Parents want a toy that gets children from three years drawing on a board instead of watching a screen. We want a rechargeable tabletop drawing robot. The child pushes in a picture card. The robot names the picture and draws it in steps with a dry-wipe marker, stopping so that the child can copy each step beside it. The child must be able to see the picture as it grows and to change the marker unaided. There must be no stray lines between strokes.

The robot needs controls for power, draw or pause, and volume. It is used indoors, gets dropped from tables, and has small hands all over it while it moves.

We are a toy maker with our own plastics shop and a hand assembly line. Our toolroom can give each tool one side movement at most, and the line cannot file or shim parts to fit.

| Target or limit | Value |
|---|---|
| Yearly volume | 100,000 |
| Works cost, without packing | under €15 |
| Housing, arms not counted | at most 120 mm across and 140 mm high |
| Mass | at most 600 g |
| Drawing field | at least 70 x 60 mm |
| Pen speed anywhere in the field | at least 30 mm/s |
| Plain front for a printed face | at least 45 mm wide |
| Marker | 10 mm across, 88 mm long, up to 8 g |
| Picture cards | 54 mm wide, under 1 mm thick, set of 100, coded along one edge |
| Supply | 3.7 V lithium cell, at most 5 W, 2 hours of play, USB-C charging |
| Safety | EN 71-1 and IEC 62115, from three years |

The designer's answer:

**What the picture asks of the machine**

The pen has to cover 70 x 60 mm in front of a housing no more than 120 mm across, and the child must see the sheet. I place the field 90 to 150 mm ahead of the body's axis. The far corner is then about 154 mm from the opposite shoulder. The loads are small. A nib pressed with 0.3 N at a friction of 0.3 drags with 0.09 N. What matters is droop at that reach, because droop uses up the pen's lift.

**Two arms that share one pen**

A gantry needs beams of about 90 x 80 mm round the field, which hide the picture and add a second frame of nearly the housing's size. A single jointed arm with a motor at its elbow hangs 36 g out at 75 mm, adds 26 N·mm to the shoulder's overhang, and takes a motor lead across a turning joint. I choose a five-bar linkage: two driven upper arms, two free forearms, and the pen where the forearms meet. Both arm motors stay in the body.

The upper arms measure 75 mm from shoulder to elbow and the forearms 93 mm. A swing of 50° back and 45° ahead covers 80 x 70 mm.

**Keeping the face clear of the slots**

At full forward swing, the edge of a straight upper arm would cross the housing about 17° from the middle of the face. That leaves a front only 31 mm wide. I bend each arm into an L of 62 by 42 mm, so that its first leg leaves sideways. The slots can then start at 28.5°, and about 49 mm of plain front remains. A start at 32° would leave 55 mm of front, but only about 10 mm between arm and slot end at full forward swing, which can hold a finger. At 28.5° that gap is about 13 mm.

The links lie on three levels, 8 mm apart: left forearm, both upper arms, right forearm. The forearms can then cross at the pen while both upper arms leave the body at one height.

**Lifting everything, to keep wires out of the arms**

A lift motor at the pen would hang 36 g at about 155 mm and need a lead across two turning joints. Instead, both shoulders ride on a carriage that rises 4 mm. Each slot is 12.2 mm high: 7.2 mm of arm, 4 mm of lift and 0.5 mm at each edge.

The carriage has one reamed bore, 31 mm long, on a 4 mm steel rod. A fork on a second rod stops it turning. The rack pushes about 12 mm from the first rod, so the guide would jam only at a friction above 31 / (2 x 12) = 1.3.

**One cheap motor, three times**

The price aim rules out servos and ball bearings. All three axes use the 28BYJ-48 geared stepper, which gives 19 mN·m at 45°/s and 34 mN·m when slow.

- *Shoulders.* Pen drag in the field's worst direction takes 1.25 x 0.09 N x 75 mm = 8.4 mN·m. An overhang of about 36 N·mm puts 1.9 N on each of two journals 19 mm apart. At a friction of 0.15 and a radius of 4.5 mm they take 2.6 mN·m. That makes 11 of the 19 mN·m, and the rest is for the free joints.
- *Speed.* At the far corner the elbow stands at 132°. The pen can then move at 75 x 0.785 x sin 132° = 44 mm/s in any direction.
- *Lift.* The carriage with the arms weighs an estimated 150 g, or 1.5 N, and about 2 N with greased friction. A 14-tooth pinion of module 0.8 gives 0.9 x 19 / 5.6 = 3.05 N at 4.4 mm/s, so a lift takes 0.9 s.

Gear friction holds every axis, so there are no brakes. A magnet in the top of each shoulder shaft turns under an angle sensor, which reads the arm itself and not the motor behind its gear play.

**Shoulders without ball bearings**

Each nylon drive shaft is pressed on its motor's flats and runs in two moulded ABS journals, one below the arm and one above. The plays are 0.23 mm and 0.17 mm as moulded, because nylon swells in room air and the press fit spreads the lower journal. These diameters are held to ±0.045 mm, which is close for a moulding. It is the price of having no ball bearings. Trial mouldings have to show that the plastics shop can hold it.

**Plastics for 100,000 a year**

Injection moulding suits this volume. Shells, links, frame and carriage are ABS; the elbow pins and pinion are acetal; the drive shafts and rack are nylon, so the journals and the lift's teeth run on unlike plastics, except at the pen, where ABS turns on greased ABS. The links' thrust faces are greased ABS on ABS too. No tool needs more than one slide: the charging port, the speaker grille, the lift motor's seats, the pen sleeve's bore and the hanger holes of card guide and speaker clamp each take the one in their tool. The arm slots straddle the shell seam and so need none.

The forearms are straight and are cored as ribbed channels. The bent upper arms also twist, so they keep a nearly solid bar with a row of round cores.

The arm motors' ears reach 46 mm from the body's axis. With the carriage, frame and 2.8 mm wall round them, the housing comes to 107 mm across.

**Card, voice and power**

The card drops through a slot of about 55 x 1.2 mm behind the buttons. Eight reflective sensors read blocks along its lower edge. Seven would tell 128 cards apart, and the eighth is left for a check.

An 18650 cell of 2.4 Ah lies low in the bowl and holds 8.9 Wh. Two arm motors take 2 W, the speaker up to 1 W and the logic about 0.5 W, so roughly 4 W with converter losses. The lift runs while the arms stand.

Cell, motors, speaker, switches, rods, magnets, connectors, screws, the marker and its rubber ring are bought.

**Leads**

No lead crosses a turning joint. Two flex with the lift: the lift motor's, and the link from the carriage's board to the main board. Both have long loops. Walls on frame and carriage keep the leads and the gear away from the slots. No two plugs on the main board have the same number of ways, so none can be swapped there. The three motor plugs are alike, and only the place where each lead ends tells them apart.

**Building and opening it**

The arms, their motors and the rack go on the carriage, and the carriage goes on the rods in the frame. Battery, port board and mechanism drop into the lower shell from above. The head is filled upside down, then lies beside the base while its leads are plugged in. About 100 mm of slack in each folds into a pocket of the frame. Four screws from below close the shells, and the base pad has holes for the driver. The forearms and marker come last. Each arm is then run against its stop to store its zero, so it is enough to bond each magnet with its mark roughly in place.

**Check against the brief**

- *Housing:* met, 107 mm across and 122 mm high, against 120 and 140 mm.
- *Mass:* met by estimate, 520 g of at most 600 g.
- *Field:* met, 80 x 70 mm for the 70 x 60 mm asked.
- *Pen speed:* met, at least 43 mm/s over the required field, where 30 mm/s is asked.
- *Face:* met, about 49 mm, with 45 mm needed.
- *Marker and cards:* met for their sizes. The guide ribs leave a 10 mm marker 0.1 mm of play, and a rubber ring grips it for changing by hand. Whether a child can do that unaided is to be tested. With the pen at the field's far edge, a pull of 5.1 N x 42 mm / (42 + 150) mm = 1.1 N tips the robot about its rear feet unless the other hand holds the hood. A common ring of 70 Shore A would grip with 3 to 5 N. I take silicone of 30 Shore A, which is about a fifth as stiff and so grips with about 0.6 to 1 N. Whether it lets go below 1.1 N on the real marker, and still holds the marker's height, is to be tested.
- *Controls:* met, with one button each for power, draw or pause, and volume.
- *Naming and drawing in steps:* not shown. The controller's program has to be written, with a resting place for the arms that leaves the child room beside the picture.
- *View of the picture:* to be tested. The bars over the field are 7.6 mm wide, but the block at the pen is up to 20.6 mm.
- *One side movement per tool, no filing or shimming on the line:* met. The carriage's bore is reamed in a jig before it gets there.
- *Stray lines:* to be tested. I estimate that play and sag take 2.2 of the 4 mm at the farthest reach, and 3.2 mm with the loosest journals and dry shafts. This is the design's weakest point.
- *Supply:* the 3.7 V cell and USB-C charging are met; 5 W is missed at the planned peak, and 2 hours are to be tested. Two hours allow an average of 4.4 W; a steady 5 W would give 1.8 hours. The battery's planned peak of 1.4 A x 3.7 V = 5.2 W misses the limit, so the controller must hold the speaker down while both arms move.
- *Safety standards and drops:* missed for finger gaps at both ends of the swing, the rest to be tested. At the front end of the swing, the screw well behind the slot end comes within about 6 mm of the arm, which can hold a finger. The motor pushes there with up to 34 mN·m / 21 mm = 1.6 N. Before release, 12 mm must stay free. With the well where it stands, that holds only up to 25° ahead, and the far corner of the required field takes 34°. A new place for the well, and perhaps for the field, has to be worked out together with the swing, which may cost spare field. At the back end, each arm closes on its stop, about 19 mm inside the housing, where a finger can reach through the slot. The motor pushes there with up to 34 mN·m / 13 mm = 2.6 N. The near corner of the required field takes 42° back, which leaves only about 2 mm at the stop, so a shorter swing can't cure this. A way to keep fingers out of there is still to be found. The model doesn't have either cure yet.
- *Cost at 100,000 a year:* not costed. The shared stepper, moulded journals and single-slide tools serve it. Bought parts, boards, mouldings and hand assembly must be priced against the €15 before release.

Two more points stay open. There is no slip clutch, so a child who forces an arm turns the gear train. The torque its teeth can bear has to be worked out against a child's pull, and the drive shafts need a clutch if it is too low. And the cell can be reached only after the head and the mechanism are out. Whether that will do for replacing it is a question for the buyer.

design.py (build123d, millimetres) builds the pieces and their assembly, and ends with product, the parts list, where each made piece names the folder of its shop programs. Its other words: bodies: what moves as one, the first standing still; joins: how the copies of a body hold; joints: a tree, each at 0 in the pose drawn; holds_by: the pair that keeps a setting, or hand, or load; stops: copies that meet at the end of a range; loops: pins that close a linkage; couples: gears, screws, belts and cables; cables: drawn only; order: each copy with the way it comes from, and how far; show: about six seconds of the product at work; yearly: how many are made in a year; spec: the ratings, loads, sizes and flows of such a product; drives: what moves each axis; tools: tool points with their payload; tolerances: datums, sizes and fits that matter, by piece. Part 1 of 2:

FILE: design.py
"""Children's drawing robot: a five-bar linkage on a lifting carriage, in a moulded capsule. It faces -y."""

import functools
from math import acos, atan2, cos, degrees, hypot, radians, sin, sqrt, tan

from build123d import *


def both(*places):
    """Each place on the right, and its twin on the left."""
    return [(side * x, y) for x, y in places for side in (1, -1)]


# Moulding
DRAFT = 1
CORE_DRAFT = 0.6
PIN_DRAFT = 0.55
SHUT_OFF = 3.5
PLAY = 0.2
RIB = 1.4
PLATE = 2

# Running fits, all greased at assembly; the moulds' pins are trimmed to them at the first trial
END_PLAY, PIVOT_PLAY, JOURNAL_PLAY = 0.08, 0.1, 0.14  # on thrust faces, round the elbow pins, round the drive shafts and the pen sleeve
FIT_BAND = 0.045  # either way, on the shoulders' journals and the pressed seats

# Thread-forming screws
SMALL_SCREW, SMALL_LENGTH, SMALL_PILOT, SMALL_CLEAR, SMALL_BOSS = 2.2, 6.5, 1.75, 2.5, 4.8
LARGE_SCREW, LARGE_LENGTH, LARGE_PILOT, LARGE_CLEAR, LARGE_BOSS = 2.6, 8, 2.1, 3, 5.6
MOTOR_SCREW_LENGTH = 6.5

# Capsule
HEIGHT = 122
WALL = 2.8
SEAM_Z, REVEAL = 45.5, 0.4
FLANK = 1.5
DOME_ARCS = [(170, 9.3), (27.7, 57.4), (50.5, 21.8)]  # radius and sweep, from the crown down to the flank
BOTTOM_Z, BOWL_ROUND = 1, 22
LIP_T, LIP_H = 1.1, 2
FEET = both((21, -34), (21, 34))
FOOT_D, FOOT_ROUND, FOOT_BLEND = 24.5, 3.5, 2
PAD_D, PAD_LOBE_D, PAD_HOLE_D = 56, 17, 5.5  # the holes pass a driver but no finger
SCREW_WELL_D, SCREW_WELL_WALL, SCREW_WELL_TOP = 7, 1.5, 90
SLOT_LOW, SLOT_HIGH = 40, 52.2
SLOT_FRONT, SLOT_BACK = 28.5, 120  # degrees from the face; the front end stays 12 mm clear of the arm, for fingers
SLOT_CORNER, SLOT_BEVEL, SLOT_LEAN = 1.5, 1.2, 3

# Buttons
LARGE_BUTTON_D, SMALL_BUTTON_D, BUTTON_X = 20.6, 14, 23
BUTTON_SINK, BUTTON_BEVEL, BUTTON_WALL = 1, 1.8, 1.4
BUTTON_SEAT_Z, BUTTON_FLANGE, BUTTON_TRAVEL, BUTTON_FLOAT = 113, 1.2, 0.3, 0.4
SWITCH_SIDE, SWITCH_CASE_H, SWITCH_H, SWITCH_STEM_D = 6, 3.5, 5, 3.4

# Five-bar linkage
SHOULDER_X, SHOULDER_Y = 25, -8.5
SHOULDER_ANGLE = 18.5  # first leg of the upper arm, ahead of sideways
SWING = [-50, 45]  # back and ahead, for a drawing field of 80 x 70
ARM_OUT, ARM_AHEAD, ARM_BEND = 62, 42, 27
FOREARM = 93
ARM_Z, LEVEL = 40.5, 8
LINK_H, ARM_H, LINK_W, LINK_ROUND, LINK_BLEND = LEVEL - END_PLAY, 7.2, 7.6, 0.9, 2.5
LINK_WALL, ARM_CORES, ARM_CORE_D, ARM_CORE_H = 1.5, 14, 2.6, 4.4
HUB_D, KEY_D, KEY_FLAT, HUB_SCREW_X = 15.6, 10.6, 4.7, 8.2
ELBOW_D, PIN_HEAD_D, PIN_HEAD_H, PIN_SEAM = 18, 13.6, 1.5, 0.4
PIN_D, SPIGOT_D, SPIGOT_FLATS, SPIGOT_L = 8, 5.8, 4.6, 2.3
LIFT = 4

# Pen holder and marker
RING_D, SPACER_D = 18.4, 17.8
SLEEVE_JOURNAL_D, SLEEVE_D, SLEEVE_BARB, TONGUE_W, TONGUE_L = 14.4, 13, 0.55, 4.4, 13
SLEEVE_FLANGE_H, NOSE_D, NOSE_Z = 3.8, 10.8, 14.5
HOOD_Z, HOOD_H, HOOD_WALL, HOOD_ROUND, HOOD_EDGE = 51.5, 15, 1.5, 2, 0.7
HOOD_W, HOOD_STEP, HOOD_TAIL_W, HOOD_L, BEAD_D = 20.6, 17, 16.6, 35, 13.4
HOOD_SCREWS = [(14, 0), (28, 0)]
GRIP_BORE, GRIP_CORD, GLAND_D, GLAND_H, GLAND_WALL = 9.5, 1.5, 12.85, 1.8, 1.1  # a soft O-ring stretched round the marker: a grip of about 0.6 to 1 N and no seal
MARKER_D, MARKER_TOP, MARKER_SHOULDER, MARKER_NECK_D = 10, 84, 30, 7
PLUG_D, PLUG_H, NIB_D, NIB_H = 7.4, 4.5, 3.3, 4.2

# 28BYJ-48 geared stepper
CAN_D, CAN_H, CAN_OFFSET = 28, 19, 8
EAR_SPAN, EAR_W, EAR_T, EAR_HOLE = 35, 7, 0.8, 4.2
BUSH_D, BUSH_H, SHAFT_D, SHAFT_L, SHAFT_FLATS, FLATS_L = 9, 1.5, 5, 10, 3, 6
COVER_W, COVER_REACH = 14.6, 17
HALF_STEPS, STEP_RATE = 4096, 512  # a turn, and a second at full speed; it starts unloaded at up to 600
PEAK_TORQUE, RUNNING_TORQUE = 0.034, 0.019  # N m at 120 half steps a second, and at full speed

# Carriage and drive shafts
CARRIAGE_Z, CARRIAGE_RIM_Z = 33, 38
CARRIAGE_FRONT = [(12.6, -22), (12.6, -16.6), (31, -16.6)]
CARRIAGE_EDGE = [*CARRIAGE_FRONT, (46.5, -5), (46.5, 4), (33, 11.3), (16, 13.4)]
BRIDGE_Z, BRIDGE_EDGE, BRIDGE_COLLAR_D = 55.5, [*CARRIAGE_FRONT, (34, -13), (34, 11)], 7.6
GUARD_BEND, GUARD_END, GUARD_T = (14.5, 0), (32.5, 9), 1.2
ARM_STOP_REACH, ARM_STOP_D, ARM_STOP_TOP = 13, 3, 45
JOURNAL_D, JOURNAL_BOSS_D, DRIVE_Z = 9.1, 13.6, 35
TOP_JOURNAL_D, DRIVE_COLLAR_D, DRIVE_FLOAT = 8.6, 10, 0.5
JOURNAL_EASE, TOP_JOURNAL_EASE = 0.09, 0.03  # off the drive shaft: nylon swells in damp air, and the motor's shaft spreads the lower journal
MAGNET_D, MAGNET_H, MAGNET_TOP = 6, 2.5, 58.5
SHAFT_GRIP, FLATS_LEAD = 0.1, 1.3

# Lift guide: one long bore on the guide rod, behind rack and load, and a fork on the short rod against turning
GUIDE_ROD, FORK_ROD, ROD_D = (0, -7), (0, 20), 4
GUIDE_ROD_L, FORK_ROD_L, ROD_Z, ROD_BOSS_D, ROD_BOSS_TOP = 45, 28, 28, 7.6, 38
ROD_SEAT, KNURL_L, KNURL_TEETH = 3.91, 8, 16
GUIDE_D, GUIDE_BORE, GUIDE_TOP, GUIDE_CUP_D = 7.2, 4.05, 69, 11.8
FORK_Z, FORK_H, FORK_W, FORK_GAP, FORK_ROOT_Y = 38.5, 3, 9, 4.08, 11.2
STOP_POST, STOP_COLLAR_D, STOP_FLANGE_D = (0, 6.5), 10, 8.5

# ITR9608-F slotted optical switch; the short rod breaks its beam in the lower half of the lift
LIMIT_L, LIMIT_W, LIMIT_H, LIMIT_GAP, LIMIT_BASE = 13, 6, 10, 5, 2.5

# Rack and pinion, close under the centre of the lifted mass
MODULE, TEETH, SHIFT, BACKLASH, FACE_W, PRESSURE_ANGLE = 0.8, 14, 0.3, 0.16, 6, 20
LIFT_MOTOR_Y, LIFT_MOTOR_Z = -24, 56
RACK_T, RACK_TENON, RACK_SOCKET_TOP, RACK_EFFICIENCY = 2.9, 2, 39, 0.9

# Frame
DECK_D, FRAME_Z, SKIRT, GATE_FLAT = 100.6, 26.5, 1.8, 0.6
WELL_EDGE = [(21, -23.6), (25, -26), (34, -26), (47.6, -6.5), (47.6, 5.5), (42.2, 21.3), (33, 25.5)]
FRAME_SCREWS = both((29, -22), (38.5, 18))
COLUMN_W, COLUMN_L = 6.6, 6.4

# Wall behind the arms, and the pocket in it for the leads' service loops
WALL_Y, WALL_X, WALL_TOP, WALL_STUB = 26.7, 41.5, 57, (34.6, 13.2)
POCKET_X, POCKET_BACK, POCKET_TOP = 13.9, 46, 70
LEAD_NOTCH_W, LEAD_NOTCH_Y, LINK_SLIT_X, LINK_SLIT_Z = 23, 43, 10.5, 62.5

# Battery
CELL_D, CELL_L, CELL_Z = 18.6, 68, 14
STRAPS_Y, STRAP_SCREW_X, STRAP_W, STRAP_T = (-17, 21), 14.2, 7, 2  # the straps stand close under the frame's floor, and keep it off the cell in a fall
FOAM_T, FOAM_GAP = 1.5, 1

# Card slot, for cards 54 wide
CARD_W, CARD_GAP, CARD_Y, CARD_BEVEL = 54.5, 1.2, 22.5, 1.6

# Card reader
CARD_GUIDE_W, CARD_GUIDE_Z, CARD_GUIDE_TOP, CARD_STOP_Z, CARD_WALL = 59, 85, 111, 94, 1.6
CARD_LEAD, CARD_LEAD_L = 1, 4
APRON_W, APRON_Z, CLIP_Z = 30, 80, 82.5
CLIPS = {"charge": (-8.5, 4), "battery": (0, 3), "link": (8.5, 5)}  # x and number of wires
SENSORS, SENSOR_PITCH, SENSOR_Z, SENSOR_STANDOFF = 8, 6, 98.5, 2.2
HANGER_Z = 104
CARD_GUIDE_SCREWS = both((33.5, 21))

# Speaker
SPEAKER_D, SPEAKER_RIM, SPEAKER_H, SPEAKER_Y, SPEAKER_Z = 32, 2.2, 6.8, 44.3, 83
GRILLE_RINGS, GRILLE_PITCH, GRILLE_HOLE = 4, 3, 1.5
SPEAKER_SCREWS = both((10, 33))

# Boards
BOARD_T, BOARD_HOLE = 1.6, 2.4
MAIN_Z, MAIN_EDGE = 103, [(24, -28), (33, -22), (33, 14.5)]
MAIN_SCREWS = both((14, 10.5), (27.5, -18))
MOTION_Z, MOTION_EDGE = 61.5, [(24, -23), (24, -17), (33, -15), (33, 18.5), (8, 18.5), (8, 24.5)]
MOTION_SCREWS = both((14.5, -12.5), (19.5, 5))
GUIDE_HOLE = 8.4
CARD_BOARD_EDGE = [(26, -5), (26, 13.5)]
CARD_BOARD_SCREWS = both((19, 10))
PORT_BOARD_Z, PORT_BOARD_EDGE = 18, [(14, 36.2), (17, 41), (17, 46), (6, 49)]
PORT_SCREWS = both((7.4, 39.6))
PORT_W, PORT_H, PORT_AXIS, PORT_MOUTH_Y = 9.5, 3.8, 1.7, 50.2  # USB Type-C receptacle
PORT_RECESS_W, PORT_RECESS_H = 14, 7.5  # USB Type-C plug body, 12.35 x 6.5
LAMPS_X, LAMP_HOLE = (10, 13), 1.5  # full and charging

# JST headers and leads
PH, XH = (2, 1.95, 4.5, 6, 8), (2.5, 2.45, 5.75, 7, 9.8)  # pitch, length past the end pins, depth, height, height with the plug
MOTOR_SOCKETS = [(-23, 13.5), (0, -19), (23, 13.5)]
MOTION_LINK_SOCKET, MAIN_LINK_SOCKET = (0, 13.5), (-15, -23.5)
BATTERY_SOCKET, CHARGE_SOCKET, SPEAKER_SOCKET = (0, -23.5), (-26.5, 10), (27.5, 10)
MAIN_CARD_SOCKET, CARD_SOCKET, PORT_SOCKET = (0, -9), (0, 10), (-12.7, 41.7)
WIRE_D = 1.1
LIFT_LOOP_Y, LIFT_LOOP_LOW, LIFT_LOOP_HIGH = -43, 79, 91  # the lift motor's lead flexes in this loop over the motor
LINK_LOOP_X, LINK_LOOP_Y, LINK_LOOP_Z = 16, -4, 73  # the link lead flexes in this loop over the motion board

# Worked out from the sizes above
ELBOW_X = SHOULDER_X + ARM_OUT * cos(radians(SHOULDER_ANGLE)) - ARM_AHEAD * sin(radians(SHOULDER_ANGLE))
ELBOW_Y = SHOULDER_Y - ARM_OUT * sin(radians(SHOULDER_ANGLE)) - ARM_AHEAD * cos(radians(SHOULDER_ANGLE))
FOREARM_ANGLE = degrees(acos(ELBOW_X / FOREARM))
PEN_Y = ELBOW_Y - FOREARM * sin(radians(FOREARM_ANGLE))
LEFT_Z, RIGHT_Z = ARM_Z - LEVEL, ARM_Z + LEVEL
SLEEVE_Z, SLEEVE_TOP = LEFT_Z, RIGHT_Z + LINK_H + 3
GLAND_Z = SLEEVE_TOP + PLAY
PIN_SEAT = LINK_H - PIN_HEAD_H - 0.1
ELBOW_SCREW_SEAT = LINK_H - SPIGOT_L - PLAY - PLATE
SHOULDERS = both((SHOULDER_X, SHOULDER_Y))
CAN_Y = SHOULDER_Y + CAN_OFFSET
EARS = both((SHOULDER_X - EAR_SPAN / 2, CAN_Y), (SHOULDER_X + EAR_SPAN / 2, CAN_Y))
PITCH_R = MODULE * TEETH / 2
PINION_Y, PINION_Z = LIFT_MOTOR_Y + SHAFT_L - FLATS_L, LIFT_MOTOR_Z - CAN_OFFSET
RACK_Y, RACK_ROOT = PINION_Y + FACE_W / 2, PITCH_R + (SHIFT + 1.25) * MODULE
RODS = [GUIDE_ROD, FORK_ROD]
STOP_Z = CARRIAGE_RIM_Z + LIFT
MOTOR_SPEED = 360 * STEP_RATE / HALF_STEPS
LIFT_SPEED = round(radians(MOTOR_SPEED) * PITCH_R, 1)
LIFT_FORCE, LIFT_PEAK = (round(RACK_EFFICIENCY * torque * 1000 / PITCH_R, 2) for torque in (RUNNING_TORQUE, PEAK_TORQUE))
STRAP_SCREWS = both(*[(STRAP_SCREW_X, y) for y in STRAPS_Y])
BUTTONS = [(-BUTTON_X, SMALL_BUTTON_D), (0, LARGE_BUTTON_D), (BUTTON_X, SMALL_BUTTON_D)]
SWITCH_Z = MAIN_Z + BOARD_T
SENSORS_X = [(k - (SENSORS - 1) / 2) * SENSOR_PITCH for k in range(SENSORS)]
CARD_BOARD_FACE = CARD_Y - CARD_GAP / 2 - CARD_WALL - SENSOR_STANDOFF
ON_FLOOR = (Align.CENTER, Align.CENTER, Align.MIN)


def dome_arcs(inset=0):
    """Start, middle and end of each arc of the dome, that far under the skin."""
    r, z, turned, arcs = 0, HEIGHT - inset, 0, []
    for radius, sweep in DOME_ARCS:
        radius -= inset
        centre = (r - radius * sin(radians(turned)), z - radius * cos(radians(turned)))
        arcs.append([(centre[0] + radius * sin(radians(turned + part * sweep)), centre[1] + radius * cos(radians(turned + part * sweep))) for part in (0, 0.5, 1)])
        (r, z), turned = arcs[-1][-1], turned + sweep
    return arcs


BODY_R = dome_arcs()[-1][-1][0] + (dome_arcs()[-1][-1][1] - SEAM_Z) * tan(radians(FLANK))


# Features that many mouldings share


def post(places, d, root, tip, mode=Mode.ADD, draft=CORE_DRAFT):
    """Round bosses, or cored holes, d across at the tip and drafted toward the root."""
    wide = d + 2 * abs(tip - root) * tan(radians(draft))
    with Locations([(x, y, min(root, tip)) for x, y in places]):
        Cone(*((wide / 2, d / 2) if tip > root else (d / 2, wide / 2)), abs(tip - root), align=ON_FLOOR, mode=mode)


def pin_holes(places, d, z0, z1):
    with Locations([(x, y, min(z0, z1)) for x, y in places]):
        Cylinder(d / 2, abs(z1 - z0), align=ON_FLOOR, mode=Mode.SUBTRACT)


def bores(places, d, mouth, end):
    """Holes over tapered core pins: d across at the mouth, a little less at their end."""
    post(places, d - 2 * abs(end - mouth) * tan(radians(PIN_DRAFT)), mouth, end, Mode.SUBTRACT, PIN_DRAFT)


def lead_in(places, d, z, way, size=0.4):
    """A chamfer at the mouth z of holes that run up (way 1) or down (-1) from it."""
    post(places, d, z, z + way * size, Mode.SUBTRACT, 45)


def drafted(sketch, root, tip, mode=Mode.ADD, draft=DRAFT):
    """The sketch at height root, drawn to height tip with draft."""
    faces = [face if (face.normal_at().Z > 0) == (tip > root) else -face for face in (Pos(0, 0, root) * sketch).faces()]
    return extrude(faces, abs(tip - root), taper=draft, mode=mode)


def bar(a, b, width):
    """A rectangle from a to b."""
    with BuildSketch() as sketch:
        with Locations(((a[0] + b[0]) / 2, (a[1] + b[1]) / 2)):
            Rectangle(hypot(b[0] - a[0], b[1] - a[1]), width, rotation=degrees(atan2(b[1] - a[1], b[0] - a[0])))
    return sketch.sketch


def rib(a, b, root, tip, t=RIB):
    drafted(bar(a, b, t + 2 * abs(tip - root) * tan(radians(CORE_DRAFT))), root, tip, draft=CORE_DRAFT)


def outline(right_half, corner, grow=0):
    """A symmetric outline with round corners, from the corners of its right half."""
    with BuildSketch() as sketch:
        Polygon(*right_half, *[(-x, y) for x, y in reversed(right_half)], align=None)
        if grow:
            offset(amount=grow, kind=Kind.INTERSECTION)
        fillet(sketch.vertices(), corner)
    return sketch.sketch


def turned(*profile):
    """A body of revolution about z, from (radius, z) corners."""
    with BuildPart() as body:
        with BuildSketch(Plane.XZ):
            Polygon(*profile, align=None)
        revolve(axis=Axis.Z)
    return body.part


def double_flat(d, flats):
    with BuildSketch() as sketch:
        Circle(d / 2)
        Rectangle(flats, 2 * d, mode=Mode.INTERSECT)
    return sketch.sketch


def flats_socket(mouth, end):
    """Grips a motor shaft's flats and round from mouth up to end; two ramps at the mouth turn the piece into line."""
    tight, wide, r = (SHAFT_FLATS - SHAFT_GRIP) / 2, SHAFT_D / 2 - 0.3, (SHAFT_D - SHAFT_GRIP) / 2
    with BuildPart() as socket:
        with BuildSketch(Plane.XZ):
            Polygon((-wide, mouth), (wide, mouth), (tight, mouth + FLATS_LEAD), (tight, end), (-tight, end), (-tight, mouth + FLATS_LEAD), align=None)
        extrude(amount=SHAFT_D, both=True)
        add(turned((0, mouth), (r + SHAFT_GRIP, mouth), (r, mouth + FLATS_LEAD / 2), (r, end), (0, end)), mode=Mode.INTERSECT)
    return socket.part


def keyed_round(grow=0):
    with BuildSketch() as sketch:
        Circle(KEY_D / 2 + grow)
        with Locations((KEY_FLAT + grow, 0)):
            Rectangle(KEY_D, 2 * KEY_D, align=(Align.MIN, Align.CENTER), mode=Mode.SUBTRACT)
    return sketch.sketch


# The capsule


@functools.cache
def dome(inset=0, low=SEAM_Z + REVEAL / 2):
    arcs = dome_arcs(inset)
    flank_r, flank_z = arcs[-1][-1]
    with BuildPart() as body:
        with BuildSketch(Plane.YZ):
            with BuildLine():
                for arc in arcs:
                    ThreePointArc(*arc)
                Polyline((flank_r, flank_z), (flank_r + (flank_z - low) * tan(radians(FLANK)), low), (0, low), arcs[0][0])
            make_face()
        revolve(axis=Axis.Z)
    return body.part.rotate(Axis.Z, 45)


@functools.cache
def bowl(inset=0, high=SEAM_Z - REVEAL / 2):
    """The lower half of the capsule with its four feet, that far under the skin."""
    low = BOTTOM_Z + inset
    flank = lambda z: (BODY_R - inset - (SEAM_Z - z) * tan(radians(FLANK)), z)
    with BuildPart() as foot:
        post([(0, 0)], FOOT_D - 2 * inset, BOTTOM_Z + BOWL_ROUND, low, draft=DRAFT)
        fillet(foot.edges().sort_by(Axis.Z)[0], FOOT_ROUND - inset)
    with BuildPart() as body:
        with BuildSketch(Plane.XZ) as profile:
            Polygon((0, low), flank(low), flank(high), (0, high), align=None)
            fillet(profile.vertices().group_by(Axis.Y)[0].sort_by(Axis.X)[-1], BOWL_ROUND - inset)
        revolve(axis=Axis.Z)
        with Locations(FEET):
            add(foot.part)
        if not inset:
            fillet(body.edges().filter_by(GeomType.BSPLINE), FOOT_BLEND)
    return body.part


@functools.cache
def arm_slots(edge):
    """What the two arm slots take from the shell whose slot edge is at that height; the mouth is bevelled."""
    way = 1 if edge > SEAM_Z else -1
    skin = BODY_R - abs(edge - SEAM_Z) * tan(radians(FLANK))
    steps = [(skin - 2.5 * WALL, 0), (skin - SLOT_BEVEL, 0), (skin + 0.6, SLOT_BEVEL + 0.6), (2 * BODY_R, SLOT_BEVEL + 0.6)]
    past, end_w = SEAM_Z - way * (LIP_H + 1), 2 * SLOT_CORNER
    end_angle = degrees(end_w / BODY_R)
    with BuildPart() as end:
        for r, grow in steps:
            with BuildSketch(Plane.XZ.offset(r)) as section:
                lean = lambda z: end_w + grow - way * (z - SEAM_Z) * tan(radians(SLOT_LEAN))
                top = edge + way * grow
                Polygon(*[(0, past), (lean(past), past), (lean(top), top), (0, top)][::way], align=None)
                fillet(section.vertices().sort_by_distance((2 * end_w, top, 0))[0], SLOT_CORNER + grow)
        loft(ruled=True)
    with BuildPart() as slots:
        with BuildSketch(Plane.YZ.rotated((0, 0, 180 + SLOT_FRONT + end_angle))):
            Polygon((steps[-1][0], past), (steps[0][0], past), *[(r, edge + way * grow) for r, grow in steps], align=None)
        revolve(axis=Axis.Z, revolution_arc=SLOT_BACK - SLOT_FRONT - 2 * end_angle)
        add(end.part.mirror(Plane.YZ).rotate(Axis.Z, SLOT_FRONT + end_angle))
        add(end.part.rotate(Axis.Z, SLOT_BACK - end_angle))
        mirror(about=Plane.YZ)
    return slots.part


def on_crown(x, y=0):
    """The plane that touches the dome's crown above x, y."""
    radius = DOME_ARCS[0][0]
    normal = Vector(x, y, sqrt(radius**2 - x**2 - y**2))
    return Plane(normal + (0, 0, HEIGHT - radius), x_dir=(normal.Z, 0, -x), z_dir=normal)


@functools.cache
def grille():
    """The pins that form the sound holes."""
    with BuildPart() as pins:
        with BuildSketch(Plane((0, SPEAKER_Y + 1, SPEAKER_Z), x_dir=(1, 0, 0), z_dir=(0, 1, 0))):
            Circle(GRILLE_HOLE / 2)
            for ring in range(1, GRILLE_RINGS + 1):
                with PolarLocations(ring * GRILLE_PITCH, 6 * ring):
                    Circle(GRILLE_HOLE / 2)
        extrude(amount=BODY_R - SPEAKER_Y + 1)
    return pins.part


@functools.cache
def card_slot():
    """The slot behind the buttons, with a lead-in that follows the dome."""
    radius = DOME_ARCS[0][0]
    centre = Vector(0, 0, HEIGHT - radius)
    with BuildPart() as slot:
        grow = (HEIGHT - CARD_STOP_Z) * tan(radians(CORE_DRAFT))
        drafted(bar((-CARD_W / 2 - 0.3 - grow, CARD_Y), (CARD_W / 2 + 0.3 + grow, CARD_Y), CARD_GAP + 2 * grow), CARD_STOP_Z, HEIGHT, draft=CORE_DRAFT)
        root = sqrt(radius**2 - CARD_Y**2) - CARD_BEVEL - 0.6
        with BuildSketch(Plane(centre, x_dir=(0, 1, 0), z_dir=(1, 0, 0))):
            Polygon((CARD_Y - 0.4, root), (CARD_Y + 0.4, root), (CARD_Y + 4.4, root + 4), (CARD_Y - 4.4, root + 4), align=None)
        half = degrees((CARD_W / 2 + CARD_BEVEL) / root)
        lead = revolve(axis=Axis(centre, (0, 1, 0)), revolution_arc=2 * half, mode=Mode.PRIVATE)
        add(lead.rotate(Axis(centre, (0, 1, 0)), -half))
    return slot.part


def make_upper_shell():
    rim = SEAM_Z + REVEAL / 2
    with BuildPart() as shell:
        # bosses, button guides and speaker seats hang from the dome
        post(FEET, LARGE_BOSS, HEIGHT, SCREW_WELL_TOP)
        for x, y in FEET:
            rib((x, y), (1.4 * x, 1.4 * y), HEIGHT, SCREW_WELL_TOP + 3, 1)
        post(MAIN_SCREWS, SMALL_BOSS, HEIGHT, SWITCH_Z)
        post(CARD_GUIDE_SCREWS + SPEAKER_SCREWS, SMALL_BOSS, HEIGHT, HANGER_Z)
        for x, d in BUTTONS:
            post([(x, 0)], d + 2 * (PLAY + RIB), HEIGHT, BUTTON_SEAT_Z + BUTTON_FLOAT)
            rib((x, -d / 2 - 0.6), (x, -d / 2 - 4), HEIGHT, BUTTON_SEAT_Z - 2.5, 1.2)
            if x:
                rib((x, d / 2 + 0.6), (x, d / 2 + 4), HEIGHT, BUTTON_SEAT_Z - 2.5, 1.2)
        seat_y = SPEAKER_Y + 0.05 - (HEIGHT - SPEAKER_Z) * tan(radians(CORE_DRAFT))
        for x, y in both((SPEAKER_D / 2 - 1.5, seat_y)):
            rib((x, y), (x, BODY_R), HEIGHT, SPEAKER_Z - 10, 1)
        # a closed throat leads the card from the slot into its guide, and its back wall runs on down to the card's stop
        rib((0.3 - CARD_GUIDE_W / 2, CARD_Y), (CARD_GUIDE_W / 2 - 0.3, CARD_Y), HEIGHT, CARD_GUIDE_TOP + 0.3, CARD_GAP + 2 * RIB + 0.3)
        rib((0.2 - CARD_W / 2, CARD_Y + CARD_GAP), (CARD_W / 2 - 0.2, CARD_Y + CARD_GAP), HEIGHT, CARD_STOP_Z + 0.4, RIB + 0.1)
        add(dome(WALL / 2), mode=Mode.INTERSECT)
        add(dome().cut(dome(WALL, rim - 1)))
        post([(0, 0)], 2 * (BODY_R - WALL + LIP_T + 0.1), rim, rim + LIP_H, Mode.SUBTRACT, 3)
        add(arm_slots(SLOT_HIGH), mode=Mode.SUBTRACT)
        for x, d in BUTTONS:
            post([(x, 0)], d + 2 * PLAY - 0.1, BUTTON_SEAT_Z + BUTTON_FLOAT, HEIGHT + 1, Mode.SUBTRACT)
            with Locations(on_crown(x).offset(-2.2)):
                Cone(d / 2 + BUTTON_BEVEL - 2.6, d / 2 + BUTTON_BEVEL + 1.3, 3, align=ON_FLOOR, mode=Mode.SUBTRACT)
        add(card_slot(), mode=Mode.SUBTRACT)
        add(grille(), mode=Mode.SUBTRACT)
        bores(FEET, LARGE_PILOT, SCREW_WELL_TOP, SCREW_WELL_TOP + 20)
        bores(MAIN_SCREWS[:2], SMALL_PILOT, SWITCH_Z, SWITCH_Z + 13)
        bores(MAIN_SCREWS[2:], SMALL_PILOT, SWITCH_Z, SWITCH_Z + 11)
        bores(CARD_GUIDE_SCREWS, SMALL_PILOT, HANGER_Z, HANGER_Z + 6.6)
        bores(SPEAKER_SCREWS, SMALL_PILOT, HANGER_Z, HANGER_Z + 10.5)
    return shell.part


@functools.cache
def port_opening():
    """Recess for the plug's body, opening for the socket and two holes for the charge lamps, low at the back."""
    face = Plane((0, PORT_MOUTH_Y, PORT_BOARD_Z + BOARD_T + PORT_AXIS), x_dir=(1, 0, 0), z_dir=(0, 1, 0))
    with BuildPart() as opening:
        with BuildSketch(face):
            RectangleRounded(PORT_RECESS_W, PORT_RECESS_H, 2.5)
        extrude(amount=BODY_R)
        with BuildSketch(face):
            SlotOverall(PORT_W, PORT_H)
        extrude(amount=-WALL)
        with BuildSketch(face.offset(-WALL)):
            with Locations([(x, PORT_AXIS - 0.5) for x in LAMPS_X]):
                Circle(LAMP_HOLE / 2)
        extrude(amount=BODY_R)
    return opening.part


def make_lower_shell():
    rim, floor = SEAM_Z - REVEAL / 2, BOTTOM_Z + WALL / 2
    with BuildPart() as shell:
        # screw wells, bosses and the cell's cradle stand in the bowl
        post(FEET, SCREW_WELL_D + 2 * SCREW_WELL_WALL, floor, SCREW_WELL_TOP)
        for x, y in FEET:
            rib((x, y), (1.4 * x, 1.4 * y), floor, SLOT_LOW - 2 * PLATE, 1)
        post(FRAME_SCREWS, LARGE_BOSS, floor, FRAME_Z)
        for x, y in FRAME_SCREWS:
            rib((x, y), (1.5 * x, 1.5 * y), floor, FRAME_Z - 2, 1)
        post(STRAP_SCREWS, SMALL_BOSS, floor, CELL_Z)
        post(PORT_SCREWS, SMALL_BOSS, floor, PORT_BOARD_Z)
        for y in STRAPS_Y:
            rib((-STRAP_SCREW_X, y), (STRAP_SCREW_X, y), floor, CELL_Z - 3)
        with Locations((0, 0, CELL_Z)):
            Cylinder(CELL_D / 2, CELL_L, rotation=(90, 0, 0), mode=Mode.SUBTRACT)
        for y in (-CELL_L / 2 - 1.1, CELL_L / 2 + 1.1):
            rib((-6, y), (6, y), floor, CELL_Z - 2)
            for x in (-3, 3):
                rib((x, y), (x, 1.4 * y), floor, CELL_Z - 2.5, 1.2)
        rib((-PORT_RECESS_W / 2 - 1.5, PORT_MOUTH_Y + 1), (PORT_RECESS_W / 2 + 1.5, PORT_MOUTH_Y + 1), floor, FRAME_Z, 3.8)
        add(bowl(WALL / 2, SCREW_WELL_TOP + 1), mode=Mode.INTERSECT)
        add(bowl().cut(bowl(WALL, rim + 1)))
        lip = BODY_R - WALL + LIP_T
        add(turned((lip - LIP_T, rim - 1), (lip + 0.05, rim - 1), (lip - 0.05, rim + LIP_H), (lip - LIP_T + 0.05, rim + LIP_H)))
        add(arm_slots(SLOT_LOW), mode=Mode.SUBTRACT)
        add(port_opening(), mode=Mode.SUBTRACT)
        post(FEET, SCREW_WELL_D, BOTTOM_Z, SCREW_WELL_TOP - PLATE, Mode.SUBTRACT)
        pin_holes(FEET, LARGE_CLEAR, SCREW_WELL_TOP - PLATE, SCREW_WELL_TOP)
        bores(FRAME_SCREWS[:2], LARGE_PILOT, FRAME_Z, FRAME_Z - 21.5)
        bores(FRAME_SCREWS[2:], LARGE_PILOT, FRAME_Z, FRAME_Z - 19)
        bores(STRAP_SCREWS, SMALL_PILOT, CELL_Z, CELL_Z - 10)
        bores(PORT_SCREWS, SMALL_PILOT, PORT_BOARD_Z, PORT_BOARD_Z - 10)
    return shell.part


def make_base_pad():
    with BuildPart() as pad:
        with BuildSketch() as sheet:
            Circle(PAD_D / 2)
            for x, y in FEET:
                add(Pos(x / 2, y / 2) * SlotCenterToCenter(hypot(x, y), PAD_LOBE_D, rotation=degrees(atan2(y, x)), mode=Mode.PRIVATE))
            fillet([v for v in sheet.vertices() if abs(hypot(v.X, v.Y) - PAD_D / 2) < 0.01 and abs(v.Y) > 0.01], 5)
        extrude(amount=BOTTOM_Z)
        pin_holes(FEET, PAD_HOLE_D, 0, BOTTOM_Z)
    return pad.part


def button(x, d):
    """A cap that follows the dome, on a flange with notches for the shell's key ribs; z = 0 is the flange's top."""
    crown = (-x, 0, HEIGHT - DOME_ARCS[0][0] - BUTTON_SEAT_Z)
    top = HEIGHT - BUTTON_SEAT_Z + 1
    with BuildPart() as room:
        post([(0, 0)], d - 2 * BUTTON_WALL - 0.2, -BUTTON_FLANGE, top)
        with Locations(crown):
            Sphere(DOME_ARCS[0][0] - BUTTON_SINK - 1.8, rotation=(90, 0, 0), mode=Mode.INTERSECT)
    with BuildPart() as cap:
        post([(0, 0)], d - 0.1, 0, top)
        with Locations(crown):
            Sphere(DOME_ARCS[0][0] - BUTTON_SINK, rotation=(90, 0, 0), mode=Mode.INTERSECT)
        fillet(cap.faces().sort_by(Axis.Z)[-1].edges(), 0.5)
        post([(0, 0)], d + 2 * RIB, -BUTTON_FLANGE, 0)
        with Locations([(0, side * (d / 2 + 1.4), 0) for side in ((1, -1) if x else (-1,))]):
            Box(1.8, 2, 3 * BUTTON_FLANGE, mode=Mode.SUBTRACT)
        add(room.part, mode=Mode.SUBTRACT)
        post([(0, 0)], 2.4, on_crown(x).origin.Z - BUTTON_SEAT_Z - BUTTON_SINK - 1, SWITCH_Z + SWITCH_H - BUTTON_SEAT_Z)
    return cap.part


def make_large_button():
    return button(0, LARGE_BUTTON_D)


def make_small_button():
    return button(BUTTON_X, SMALL_BUTTON_D)


# The linkage; each link has its underside at z = 0


def along(path, width):
    return Face(path.offset_2d(width / 2))


def beam(path, height, *knuckles):
    """A link's bar with rounded top edges, blended into its knuckles (place, diameter)."""
    with BuildSketch() as plan:
        add(along(path, LINK_W))
        for place, d in knuckles:
            with Locations(place):
                Circle(d / 2 - 0.1)
            on_rim = [v for v in plan.vertices() if abs((Vector(v) - Vector(place)).length - d / 2 + 0.1) < 0.01]
            fillet([v for v in on_rim if 0.1 < path.distance_to(v) < LINK_W / 2 + 0.01], LINK_BLEND)
    with BuildPart() as body:
        drafted(plan.sketch, 0, height)
        fillet(body.faces().sort_by(Axis.Z)[-1].edges(), LINK_ROUND)
    return body.part


def core_out(path, height, start, end, pockets):
    """A channel from below, parted by cross ribs."""
    width = LINK_W - 2 * LINK_WALL
    step = (path.length - start - end + RIB) / pockets
    for k in range(pockets):
        first, last = start + k * step + width / 2, start + (k + 1) * step - RIB - width / 2
        drafted(along(path.trim(first / path.length, last / path.length), width), 0, height - LINK_WALL - 0.3, Mode.SUBTRACT)


def knuckle(d, on_top):
    with BuildPart() as boss:
        post([(0, 0)], d - 0.2, 0, LINK_H, draft=DRAFT)
        fillet(boss.faces().sort_by(Axis.Z)[-1].edges(), LINK_ROUND if on_top else 0.3)
    return boss.part


def elbow_bore(at, on_top):
    """The upper knuckle turns on the pin, under its head; the lower one is keyed and screwed to it. Both are cored from below."""
    hub, rim = (PIN_D if on_top else SPIGOT_D) / 2 + 1.8, ELBOW_D / 2 - 1.6
    roof = PIN_SEAT - 1.6 if on_top else LINK_H - 1.7
    add(Pos(*at) * turned((hub - 0.1, 0), (rim + 0.1, 0), (rim, roof), (hub, roof)), mode=Mode.SUBTRACT)
    if on_top:
        bores([at], PIN_D + PIVOT_PLAY, PIN_SEAT, 0)
        post([at], PIN_HEAD_D + 2 * PIN_SEAM, LINK_H, PIN_SEAT, Mode.SUBTRACT, 3)
        lead_in([at], PIN_D + PIVOT_PLAY, PIN_SEAT, -1, 0.3)
    else:
        drafted(Pos(*at) * double_flat(SPIGOT_D + 0.05, SPIGOT_FLATS + 0.05), LINK_H, LINK_H - SPIGOT_L - PLAY, Mode.SUBTRACT, PIN_DRAFT)
        post([at], LARGE_BOSS, 0, ELBOW_SCREW_SEAT, Mode.SUBTRACT, DRAFT)
        pin_holes([at], LARGE_CLEAR, ELBOW_SCREW_SEAT, LINK_H)


def upper_arm(on_top):
    elbow = (ARM_OUT, -ARM_AHEAD)
    with BuildLine() as line:
        FilletPolyline((0, 0), (ARM_OUT, 0), elbow, radius=ARM_BEND)
    path = line.wire()
    bar_body, boss = beam(path, ARM_H, (elbow, ELBOW_D)), knuckle(ELBOW_D, on_top)
    cored = path.trim((HUB_SCREW_X + 4.5) / path.length, 1 - (ELBOW_D / 2 + 1.5) / path.length)
    with BuildPart() as arm:
        add(bar_body)
        post([(0, 0)], HUB_D, 0, ARM_H, draft=DRAFT)
        add(Pos(*elbow) * boss)
        # a row of round cores leaves the bent arm stiff in torsion
        post([tuple(cored @ (k / (ARM_CORES - 1)))[:2] for k in range(ARM_CORES)], ARM_CORE_D, 0, ARM_CORE_H, Mode.SUBTRACT, DRAFT)
        elbow_bore(elbow, on_top)
        drafted(keyed_round(0.03), ARM_H, 0, Mode.SUBTRACT, PIN_DRAFT)
        drafted(keyed_round(0.4), ARM_H, ARM_H - 0.4, Mode.SUBTRACT, 45)
        bores([(HUB_SCREW_X, 0)], SMALL_PILOT, ARM_H, 0)
    return arm.part


def make_right_upper_arm():
    return upper_arm(on_top=False)


def make_left_upper_arm():
    handed = upper_arm(on_top=True)
    with BuildPart() as arm:
        mirror(handed, about=Plane.YZ)
    return arm.part


def forearm_path():
    return Wire([Edge.make_line((0, 0), (FOREARM, 0))])


def make_left_forearm():
    path = forearm_path()
    bar_body, ring, boss = beam(path, LINK_H, ((0, 0), RING_D), ((FOREARM, 0), ELBOW_D)), knuckle(RING_D, False), knuckle(ELBOW_D, False)
    with BuildPart() as arm:
        add([bar_body, ring, Pos(FOREARM, 0) * boss])
        core_out(path, LINK_H, RING_D / 2, ELBOW_D / 2, 4)
        elbow_bore((FOREARM, 0), on_top=False)
        bores([(0, 0)], SLEEVE_JOURNAL_D + JOURNAL_PLAY, 0, LINK_H)
        lead_in([(0, 0)], SLEEVE_JOURNAL_D + JOURNAL_PLAY, 0, 1)
    return arm.part


def hood_plan(width, tail_width, step, length):
    with BuildSketch() as plan:
        Circle(width / 2)
        Rectangle(step, width, align=(Align.MIN, Align.CENTER))
        Rectangle(length, tail_width, align=(Align.MIN, Align.CENTER))
    return plan.sketch


def make_right_forearm():
    path, seat = forearm_path(), HOOD_Z - RIGHT_Z
    bar_body, boss = beam(path, LINK_H, ((FOREARM, 0), ELBOW_D)), knuckle(ELBOW_D, True)
    with BuildPart() as arm:
        add([bar_body, Pos(FOREARM, 0) * boss])
        drafted(hood_plan(SPACER_D, HOOD_TAIL_W - 2 * HOOD_WALL - 0.6, HOOD_STEP - 0.6, HOOD_L - HOOD_WALL - 0.4), 0, seat)
        post([(0, 0)], HOOD_W - 2 * HOOD_WALL - 0.6, seat, LINK_H)
        post([(0, 0)], SPACER_D - 2 * LEVEL * tan(radians(CORE_DRAFT)), 0, -LEVEL)
        core_out(path, LINK_H, SPACER_D / 2 + 0.5, ELBOW_D / 2, 3)
        elbow_bore((FOREARM, 0), on_top=True)
        bores([(0, 0)], SLEEVE_D + 0.2, -LEVEL, 0)
        bores([(0, 0)], SLEEVE_D + 0.2, LINK_H, 0)
        lead_in([(0, 0)], SLEEVE_D + 0.2, -LEVEL, 1, 0.3)
        pin_holes(HOOD_SCREWS, SMALL_CLEAR, 0, LINK_H)
    return arm.part


def make_elbow_pin():
    """A shouldered pin with a closed head, screwed from below; z = 0 is the underside of its head."""
    shoulder = -PIN_SEAT - END_PLAY
    with BuildPart() as pin:
        drafted(double_flat(SPIGOT_D, SPIGOT_FLATS), shoulder, shoulder - SPIGOT_L, draft=PIN_DRAFT)
        chamfer(pin.faces().sort_by(Axis.Z)[0].edges(), 0.3)
        post([(0, 0)], PIN_D + 2 * shoulder * tan(radians(PIN_DRAFT)), 0, shoulder, draft=PIN_DRAFT)
        post([(0, 0)], PIN_HEAD_D, 0, PIN_HEAD_H, draft=DRAFT)
        chamfer(pin.faces().sort_by(Axis.Z)[-1].edges(), 0.1)
        bores([(0, 0)], LARGE_PILOT, shoulder - SPIGOT_L, -0.3)
    return pin.part


def sleeve_bore():
    """The room for the marker, with three ribs that guide its barrel and a shoulder for the tip's lowest height."""
    seat, top = MARKER_SHOULDER - SLEEVE_Z, SLEEVE_TOP - SLEEVE_Z
    with BuildPart() as bore:
        post([(0, 0)], MARKER_D + 0.3, top, seat)
        with BuildSketch(Plane.XZ):
            Polygon((MARKER_D / 2 + 0.05, seat), (MARKER_D, seat), (MARKER_D, seat + 16), (MARKER_D / 2 + 0.4, seat + 16), (MARKER_D / 2 + 0.05, seat + 12), align=None)
        guide = extrude(amount=0.6, both=True, mode=Mode.PRIVATE)
        add([guide.rotate(Axis.Z, 90 + 120 * k) for k in range(3)], mode=Mode.SUBTRACT)
        post([(0, 0)], MARKER_NECK_D + 0.4, seat, NOSE_Z - SLEEVE_Z)
    return bore.part


def make_pen_sleeve():
    """The hollow pivot of both forearms. Square barbs lock it in the right one, where it is also cemented; z = 0 is the top of its flange."""
    r, catch = SLEEVE_D / 2, RIGHT_Z + LINK_H + END_PLAY - SLEEVE_Z
    top, low = SLEEVE_TOP - SLEEVE_Z, NOSE_Z - SLEEVE_Z
    journal, shoulder, bore = SLEEVE_JOURNAL_D / 2, ARM_Z - SLEEVE_Z, sleeve_bore()
    with BuildPart() as sleeve:
        add(turned((0, catch), (r + SLEEVE_BARB, catch), (r + SLEEVE_BARB, catch + 0.6), (r - 0.3, top), (0, top)))
        Box(2 * SLEEVE_D, TONGUE_W, 4 * top, mode=Mode.INTERSECT)
        add(turned((0, low), (NOSE_D / 2 - 0.5, low), (NOSE_D / 2, low + 0.5), (NOSE_D / 2, -SLEEVE_FLANGE_H - 0.1), (RING_D / 2 - 0.4, -SLEEVE_FLANGE_H),
                   (RING_D / 2, 0.4 - SLEEVE_FLANGE_H), (RING_D / 2, 0), (journal, 0), (journal - shoulder * tan(radians(PIN_DRAFT)), shoulder),
                   (r, shoulder), (r, top - 1), (r - 0.4, top), (0, top)))
        add(bore, mode=Mode.SUBTRACT)
        with Locations([(0, side * (TONGUE_W + 1.1) / 2, top - TONGUE_L) for side in (1, -1)]):
            Box(2 * SLEEVE_D, 1.1, TONGUE_L, align=ON_FLOOR, mode=Mode.SUBTRACT)
    return sleeve.part


def hood_notch():
    """Where the forearm leaves the hood."""
    with BuildPart() as notch:
        drafted(bar((HOOD_L - 3, 0), (HOOD_L + 3, 0), LINK_W + 0.7), 0, RIGHT_Z + LINK_H + 0.1 - HOOD_Z, draft=SHUT_OFF)
    return notch.part


def make_pen_hood():
    """Collar and block: it holds the ring that grips the marker, covers the sleeve's barbs and stiffens the right forearm."""
    roof, on_beam, gland = HOOD_H - 1.8, RIGHT_Z + LINK_H - HOOD_Z, GLAND_Z - HOOD_Z
    with BuildPart() as tail:
        drafted(bar((0, 0), (HOOD_L, 0), HOOD_TAIL_W), 0, HOOD_H)
        fillet(tail.faces().sort_by(Axis.Z)[-1].edges().filter_by(Axis.X), HOOD_ROUND - 0.6)
        fillet(tail.faces().sort_by(Axis.X)[-1].edges().sort_by(Axis.Z)[1:], HOOD_EDGE)
    with BuildPart() as hood:
        drafted(hood_plan(HOOD_W, HOOD_W, HOOD_STEP, HOOD_STEP), 0, HOOD_H)
        fillet(hood.faces().sort_by(Axis.Z)[-1].edges().sort_by(Axis.X)[:-1], HOOD_ROUND)
        fillet(hood.faces().sort_by(Axis.X)[-1].edges().sort_by(Axis.Z)[1:], HOOD_EDGE)
        add(tail.part)
        with Locations((0, 0, HOOD_H)):
            Torus(BEAD_D / 2 - 0.9, 0.9)
        drafted(hood_plan(HOOD_W - 2 * HOOD_WALL, HOOD_TAIL_W - 2 * HOOD_WALL, HOOD_STEP - HOOD_WALL, HOOD_L - HOOD_WALL), 0, roof, Mode.SUBTRACT)
        add(hood_notch(), mode=Mode.SUBTRACT)
        post(HOOD_SCREWS, SMALL_BOSS, roof, on_beam)
        bores(HOOD_SCREWS, SMALL_PILOT, on_beam, roof)
        post([(0, 0)], GLAND_D + 2 * GLAND_WALL, roof, gland)
        pin_holes([(0, 0)], GLAND_D, gland, gland + GLAND_H)
        post([(0, 0)], MARKER_D + 0.5, gland, HOOD_H + 1, Mode.SUBTRACT)
    return hood.part


def make_grip_ring():
    with BuildPart() as ring:
        Torus((GRIP_BORE + GRIP_CORD) / 2, GRIP_CORD / 2)
    return ring.part


def make_marker_barrel():
    r, neck = MARKER_D / 2, MARKER_NECK_D / 2
    with BuildPart() as barrel:
        add(turned((0, NIB_H), (2.3, NIB_H), (2.4, 9.3), (neck - 0.2, 10.8), (neck, MARKER_SHOULDER), (r - 0.3, MARKER_SHOULDER), (r, MARKER_SHOULDER + 0.5),
                   (r, MARKER_TOP - 0.3), (r - 0.3, MARKER_TOP), (0, MARKER_TOP)))
    return barrel.part


def make_marker_plug():
    with BuildPart() as plug:
        Cylinder(PLUG_D / 2, PLUG_H, align=ON_FLOOR)
        fillet(plug.edges().sort_by(Axis.Z)[-1], 0.3)
    return plug.part


def make_marker_nib():
    with BuildPart() as nib:
        Cylinder(NIB_D / 2, NIB_H, align=ON_FLOOR)
        fillet(nib.edges().sort_by(Axis.Z)[0], NIB_D / 2 - 0.15)
    return nib.part


# The mechanism; frame, carriage, bridge and rack keep the robot's origin


def well(grow=0):
    return outline(WELL_EDGE, 4 + grow, grow)


def lift_motor_face():
    return Plane((0, LIFT_MOTOR_Y, LIFT_MOTOR_Z), x_dir=(1, 0, 0), z_dir=(0, -1, 0))


def make_frame():
    """A deck level with the arm slots, round a well in which the carriage rides. The lift motor stands ahead of the well, the leads' pocket behind it."""
    deck, floor = SLOT_LOW - PLATE, FRAME_Z + PLATE
    columns = both((EAR_SPAN / 2, LIFT_MOTOR_Y + COLUMN_L / 2 - (LIFT_MOTOR_Z - FRAME_Z) * tan(radians(CORE_DRAFT))))
    with BuildPart() as frame:
        post([(0, 0)], DECK_D, deck, SLOT_LOW, draft=DRAFT)
        with Locations((0, GATE_FLAT - DECK_D / 2, deck)):
            Box(DECK_D, WALL, PLATE, align=(Align.CENTER, Align.MAX, Align.MIN), mode=Mode.SUBTRACT)
        drafted(well(SKIRT), deck, FRAME_Z)
        drafted(well(), SLOT_LOW, floor, Mode.SUBTRACT)
        pin_holes(both((SHOULDER_X, CAN_Y)), CAN_D + 2, FRAME_Z, floor)
        with Locations([(x, CAN_Y, FRAME_Z) for x, _ in SHOULDERS]):
            Box(COVER_W + 1.6, COVER_REACH + 0.8, PLATE, align=(Align.CENTER, Align.MIN, Align.MIN), mode=Mode.SUBTRACT)
        for x, y in columns:
            drafted(Pos(x, y) * bar((-COLUMN_W / 2, 0), (COLUMN_W / 2, 0), COLUMN_L), FRAME_Z, LIFT_MOTOR_Z + EAR_W / 2, draft=CORE_DRAFT)
        post(columns, COLUMN_W - 3.4, FRAME_Z, LIFT_MOTOR_Z - 3.5, Mode.SUBTRACT)
        with Locations(lift_motor_face()), GridLocations(EAR_SPAN, 0, 2, 1):
            Cylinder(EAR_HOLE / 2 - 0.1, 2 * (EAR_T - 0.2))
            Cone(LARGE_PILOT / 2 - 0.07, LARGE_PILOT / 2 + 0.07, 2 * COLUMN_L + 0.2, mode=Mode.SUBTRACT)
        # the rods bottom in blind seats, on a spine that spans both cell straps
        post(RODS, ROD_BOSS_D, floor, ROD_BOSS_TOP)
        post([STOP_POST], LARGE_BOSS, floor, STOP_Z)
        rib((0, WELL_EDGE[0][1] - 0.5), (0, WELL_EDGE[-1][1] + 0.5), floor, CARRIAGE_Z - 0.6, PLATE)
        pin_holes(RODS, ROD_SEAT, ROD_Z, ROD_BOSS_TOP)
        lead_in(RODS, ROD_SEAT, ROD_BOSS_TOP, -1)
        bores([STOP_POST], LARGE_PILOT, STOP_Z, floor)
        # a wall shuts the leads off from the arm slots; the link lead is pressed into a slit in it
        rib((-POCKET_X, WALL_Y), (POCKET_X, WALL_Y), SLOT_LOW, POCKET_TOP, GUARD_T)
        for side in (1, -1):
            rib((side * POCKET_X, WALL_Y - 0.94), (side * POCKET_X, POCKET_BACK), SLOT_LOW, POCKET_TOP, GUARD_T)
            rib((side * POCKET_X, WALL_Y), (side * WALL_X, WALL_Y), SLOT_LOW, WALL_TOP, GUARD_T)
            rib((side * WALL_STUB[0], WALL_STUB[1]), (side * WALL_STUB[0], WALL_Y), floor, WALL_TOP)
        post(both(WALL_STUB), GUARD_T + 0.8, floor, WALL_TOP)
        drafted(bar((LINK_SLIT_X, WALL_Y - 2), (LINK_SLIT_X, WALL_Y + 2), WIRE_D + 0.2), POCKET_TOP, LINK_SLIT_Z, Mode.SUBTRACT, CORE_DRAFT)
        # the battery and charge leads lie in a notch that is open to the back
        drafted(outline([(LEAD_NOTCH_W / 2, LEAD_NOTCH_Y), (LEAD_NOTCH_W / 2, BODY_R)], 2), SLOT_LOW, deck, Mode.SUBTRACT)
        pin_holes(FRAME_SCREWS, LARGE_CLEAR, FRAME_Z, floor)
        pin_holes(FEET, SCREW_WELL_D + 2 * SCREW_WELL_WALL + 1.7, deck, SLOT_LOW)
    return frame.part


def arm_stop():
    """Where the post stands that the right upper arm meets at the back end of its swing: the datum of its angle sensor."""
    turn = radians(-SHOULDER_ANGLE - SWING[0])
    beside = (LINK_W + ARM_STOP_D) / 2 + (ARM_STOP_TOP - ARM_Z) * tan(radians(CORE_DRAFT))
    return SHOULDER_X + ARM_STOP_REACH * cos(turn) - beside * sin(turn), SHOULDER_Y + ARM_STOP_REACH * sin(turn) + beside * cos(turn)


def rack_section(thickness, grow=0):
    return bar((RACK_ROOT - grow, RACK_Y), (RACK_ROOT + thickness + grow, RACK_Y), FACE_W + 2 * grow)


def under_fork():
    """The room for the short rod's boss, behind the carriage."""
    with BuildPart() as room:
        drafted(bar((0, CARRIAGE_EDGE[-1][1] - 0.5), (0, FORK_ROD[1] + 2 * ROD_D), FORK_W + 4), CARRIAGE_Z, FORK_Z, draft=SHUT_OFF)
    return room.part

def make_carriage():
    top, boss_top, post_top = CARRIAGE_Z + PLATE, ARM_Z - 1, MOTION_Z - PLAY
    under = under_fork()
    with BuildPart() as carriage:
        drafted(outline(CARRIAGE_EDGE, 2), CARRIAGE_Z, CARRIAGE_RIM_Z)
        drafted(outline(CARRIAGE_EDGE, 1, -1.5), CARRIAGE_RIM_Z, top, Mode.SUBTRACT)
        post(SHOULDERS, JOURNAL_BOSS_D, top, ARM_Z - END_PLAY)
        post(EARS, LARGE_BOSS, top, boss_top)
        post(EARS, EAR_HOLE - 0.2, CARRIAGE_Z, CARRIAGE_Z - EAR_T + 0.2)
        post([GUIDE_ROD], GUIDE_CUP_D, top, ROD_BOSS_TOP + PLATE)
        post([GUIDE_ROD], GUIDE_D, top, GUIDE_TOP)
        post([STOP_POST], STOP_COLLAR_D, top, CARRIAGE_RIM_Z)
        post(MOTION_SCREWS, SMALL_BOSS, top, post_top)
        post(both(arm_stop()), ARM_STOP_D, top, ARM_STOP_TOP)
        drafted(rack_section(RACK_T, RIB + 0.3), top, RACK_SOCKET_TOP)
        drafted(bar((0, FORK_ROOT_Y), (0, FORK_ROD[1] + ROD_D - 0.5), FORK_W), top, FORK_Z + FORK_H)
        add(under, mode=Mode.SUBTRACT)
        # walls round both hubs carry the bridge, brace the guide and keep fingers from the gear and the leads
        for front_post, rear_post, bend, end, stop, shoulder, inner_ear, outer_ear in zip(
                MOTION_SCREWS, MOTION_SCREWS[2:], both(GUARD_BEND), both(GUARD_END), both(arm_stop()), SHOULDERS, EARS, EARS[2:]):
            for a, b in ((GUIDE_ROD, front_post), (front_post, bend), (bend, rear_post), (rear_post, end)):
                rib(a, b, top, BRIDGE_Z, GUARD_T)
            post([bend, end], GUARD_T + 0.8, top, BRIDGE_Z)
            rib(end, stop, top, ARM_STOP_TOP - 1, GUARD_T)
            for a, b in ((STOP_POST, inner_ear), (inner_ear, bend), (shoulder, outer_ear)):
                rib(a, b, top, CARRIAGE_RIM_Z - 0.2, GUARD_T)
        rib(GUIDE_ROD, STOP_POST, top, CARRIAGE_RIM_Z - 0.2, PLATE)
        bores(SHOULDERS, JOURNAL_D + JOURNAL_PLAY, ARM_Z, CARRIAGE_Z)
        lead_in(SHOULDERS, JOURNAL_D + JOURNAL_PLAY, ARM_Z - END_PLAY, -1)
        post([GUIDE_ROD], ROD_BOSS_D + 1, CARRIAGE_Z, ROD_BOSS_TOP, Mode.SUBTRACT, DRAFT)
        pin_holes([GUIDE_ROD], GUIDE_BORE, ROD_BOSS_TOP, GUIDE_TOP)
        lead_in([GUIDE_ROD], GUIDE_BORE, ROD_BOSS_TOP, 1)
        with BuildSketch(Plane.XY.offset(FORK_Z)):
            SlotCenterPoint((0, FORK_ROD[1] + ROD_D), (0, FORK_ROD[1] - 0.8), FORK_GAP)
        extrude(amount=FORK_H, mode=Mode.SUBTRACT)
        drafted(rack_section(RACK_T, 0.06), RACK_SOCKET_TOP, top, Mode.SUBTRACT, PIN_DRAFT)
        drafted(rack_section(RACK_T, 0.36), RACK_SOCKET_TOP, RACK_SOCKET_TOP - 0.3, Mode.SUBTRACT, 45)
        bores(EARS, LARGE_PILOT, boss_top, CARRIAGE_Z - EAR_T)
        bores([STOP_POST], LARGE_BOSS + 0.9, CARRIAGE_RIM_Z, CARRIAGE_Z)
        bores(MOTION_SCREWS, SMALL_PILOT, post_top, MOTION_Z - 9)
        post(MOTION_SCREWS, 2.2, CARRIAGE_Z, MOTION_Z - 10.5, Mode.SUBTRACT)
    return carriage.part


def make_bearing_bridge():
    """The upper bearings of both drive shafts and the rack's upper seat.
    The carriage's front posts locate it; the motion board's screws clamp it through its collars."""
    top = BRIDGE_Z + PLATE
    with BuildPart() as bridge:
        drafted(outline(BRIDGE_EDGE, 2), BRIDGE_Z, top)
        post(SHOULDERS, TOP_JOURNAL_D + 2 * PLATE, top, MAGNET_TOP)
        post(MOTION_SCREWS, BRIDGE_COLLAR_D, top, MOTION_Z)
        for places, d, end in ((SHOULDERS, TOP_JOURNAL_D + JOURNAL_PLAY, MAGNET_TOP),
                               (MOTION_SCREWS[:2], SMALL_BOSS + PIVOT_PLAY, MOTION_Z), (MOTION_SCREWS[2:], SMALL_BOSS + PLAY, MOTION_Z)):
            post(places, d, BRIDGE_Z, end, Mode.SUBTRACT)
            lead_in(places, d, BRIDGE_Z, 1)
        pin_holes([GUIDE_ROD], GUIDE_HOLE, BRIDGE_Z, top)
        drafted(rack_section(RACK_TENON, 0.05), BRIDGE_Z, top, Mode.SUBTRACT, PIN_DRAFT)
        drafted(rack_section(RACK_TENON, 0.35), BRIDGE_Z, BRIDGE_Z + 0.3, Mode.SUBTRACT, 45)
    return bridge.part


def make_drive_shaft():
    """On the motor's flats below and keyed in the arm, with a journal under the arm and another above it, round the angle sensor's magnet."""
    hub, flange, top = ARM_Z - DRIVE_Z, ARM_Z + ARM_H - DRIVE_Z, MAGNET_TOP - DRIVE_Z
    flats, socket = CARRIAGE_Z + SHAFT_L - FLATS_L - DRIVE_Z, CARRIAGE_Z + SHAFT_L + 0.3 - DRIVE_Z
    grip = flats_socket(flats, socket)
    with BuildPart() as shaft:
        post([(0, 0)], JOURNAL_D - JOURNAL_EASE - 2 * hub * tan(radians(PIN_DRAFT)), hub, 0, draft=PIN_DRAFT)
        chamfer(shaft.edges().sort_by(Axis.Z)[0], 0.4)
        drafted(keyed_round(), flange, hub, draft=PIN_DRAFT)
        with BuildSketch(Plane.XY.offset(flange)):
            Circle(HUB_D / 2 - 0.5)
            SlotCenterPoint((HUB_SCREW_X / 2, 0), (HUB_SCREW_X, 0), SMALL_BOSS + 1.2)
        extrude(amount=PLATE, taper=DRAFT)
        post([(0, 0)], DRIVE_COLLAR_D, flange + PLATE, BRIDGE_Z - DRIVE_FLOAT - DRIVE_Z)
        post([(0, 0)], TOP_JOURNAL_D - TOP_JOURNAL_EASE, flange + PLATE, top)
        chamfer(shaft.edges().sort_by(Axis.Z)[-1], 0.3)
        pin_holes([(0, 0)], SHAFT_D + 0.1, 0, flats)
        lead_in([(0, 0)], SHAFT_D + 0.1, 0, 1)
        add(grip, mode=Mode.SUBTRACT)
        pin_holes([(0, 0)], MAGNET_D + 0.1, top - MAGNET_H, top)
        lead_in([(0, 0)], MAGNET_D + 0.1, top, -1, 0.3)
        post([(0, 0)], MAGNET_D - 1.4, top - MAGNET_H, socket + 1.6, Mode.SUBTRACT)
        pin_holes([(HUB_SCREW_X, 0)], SMALL_CLEAR, flange, flange + PLATE)
    return shaft.part
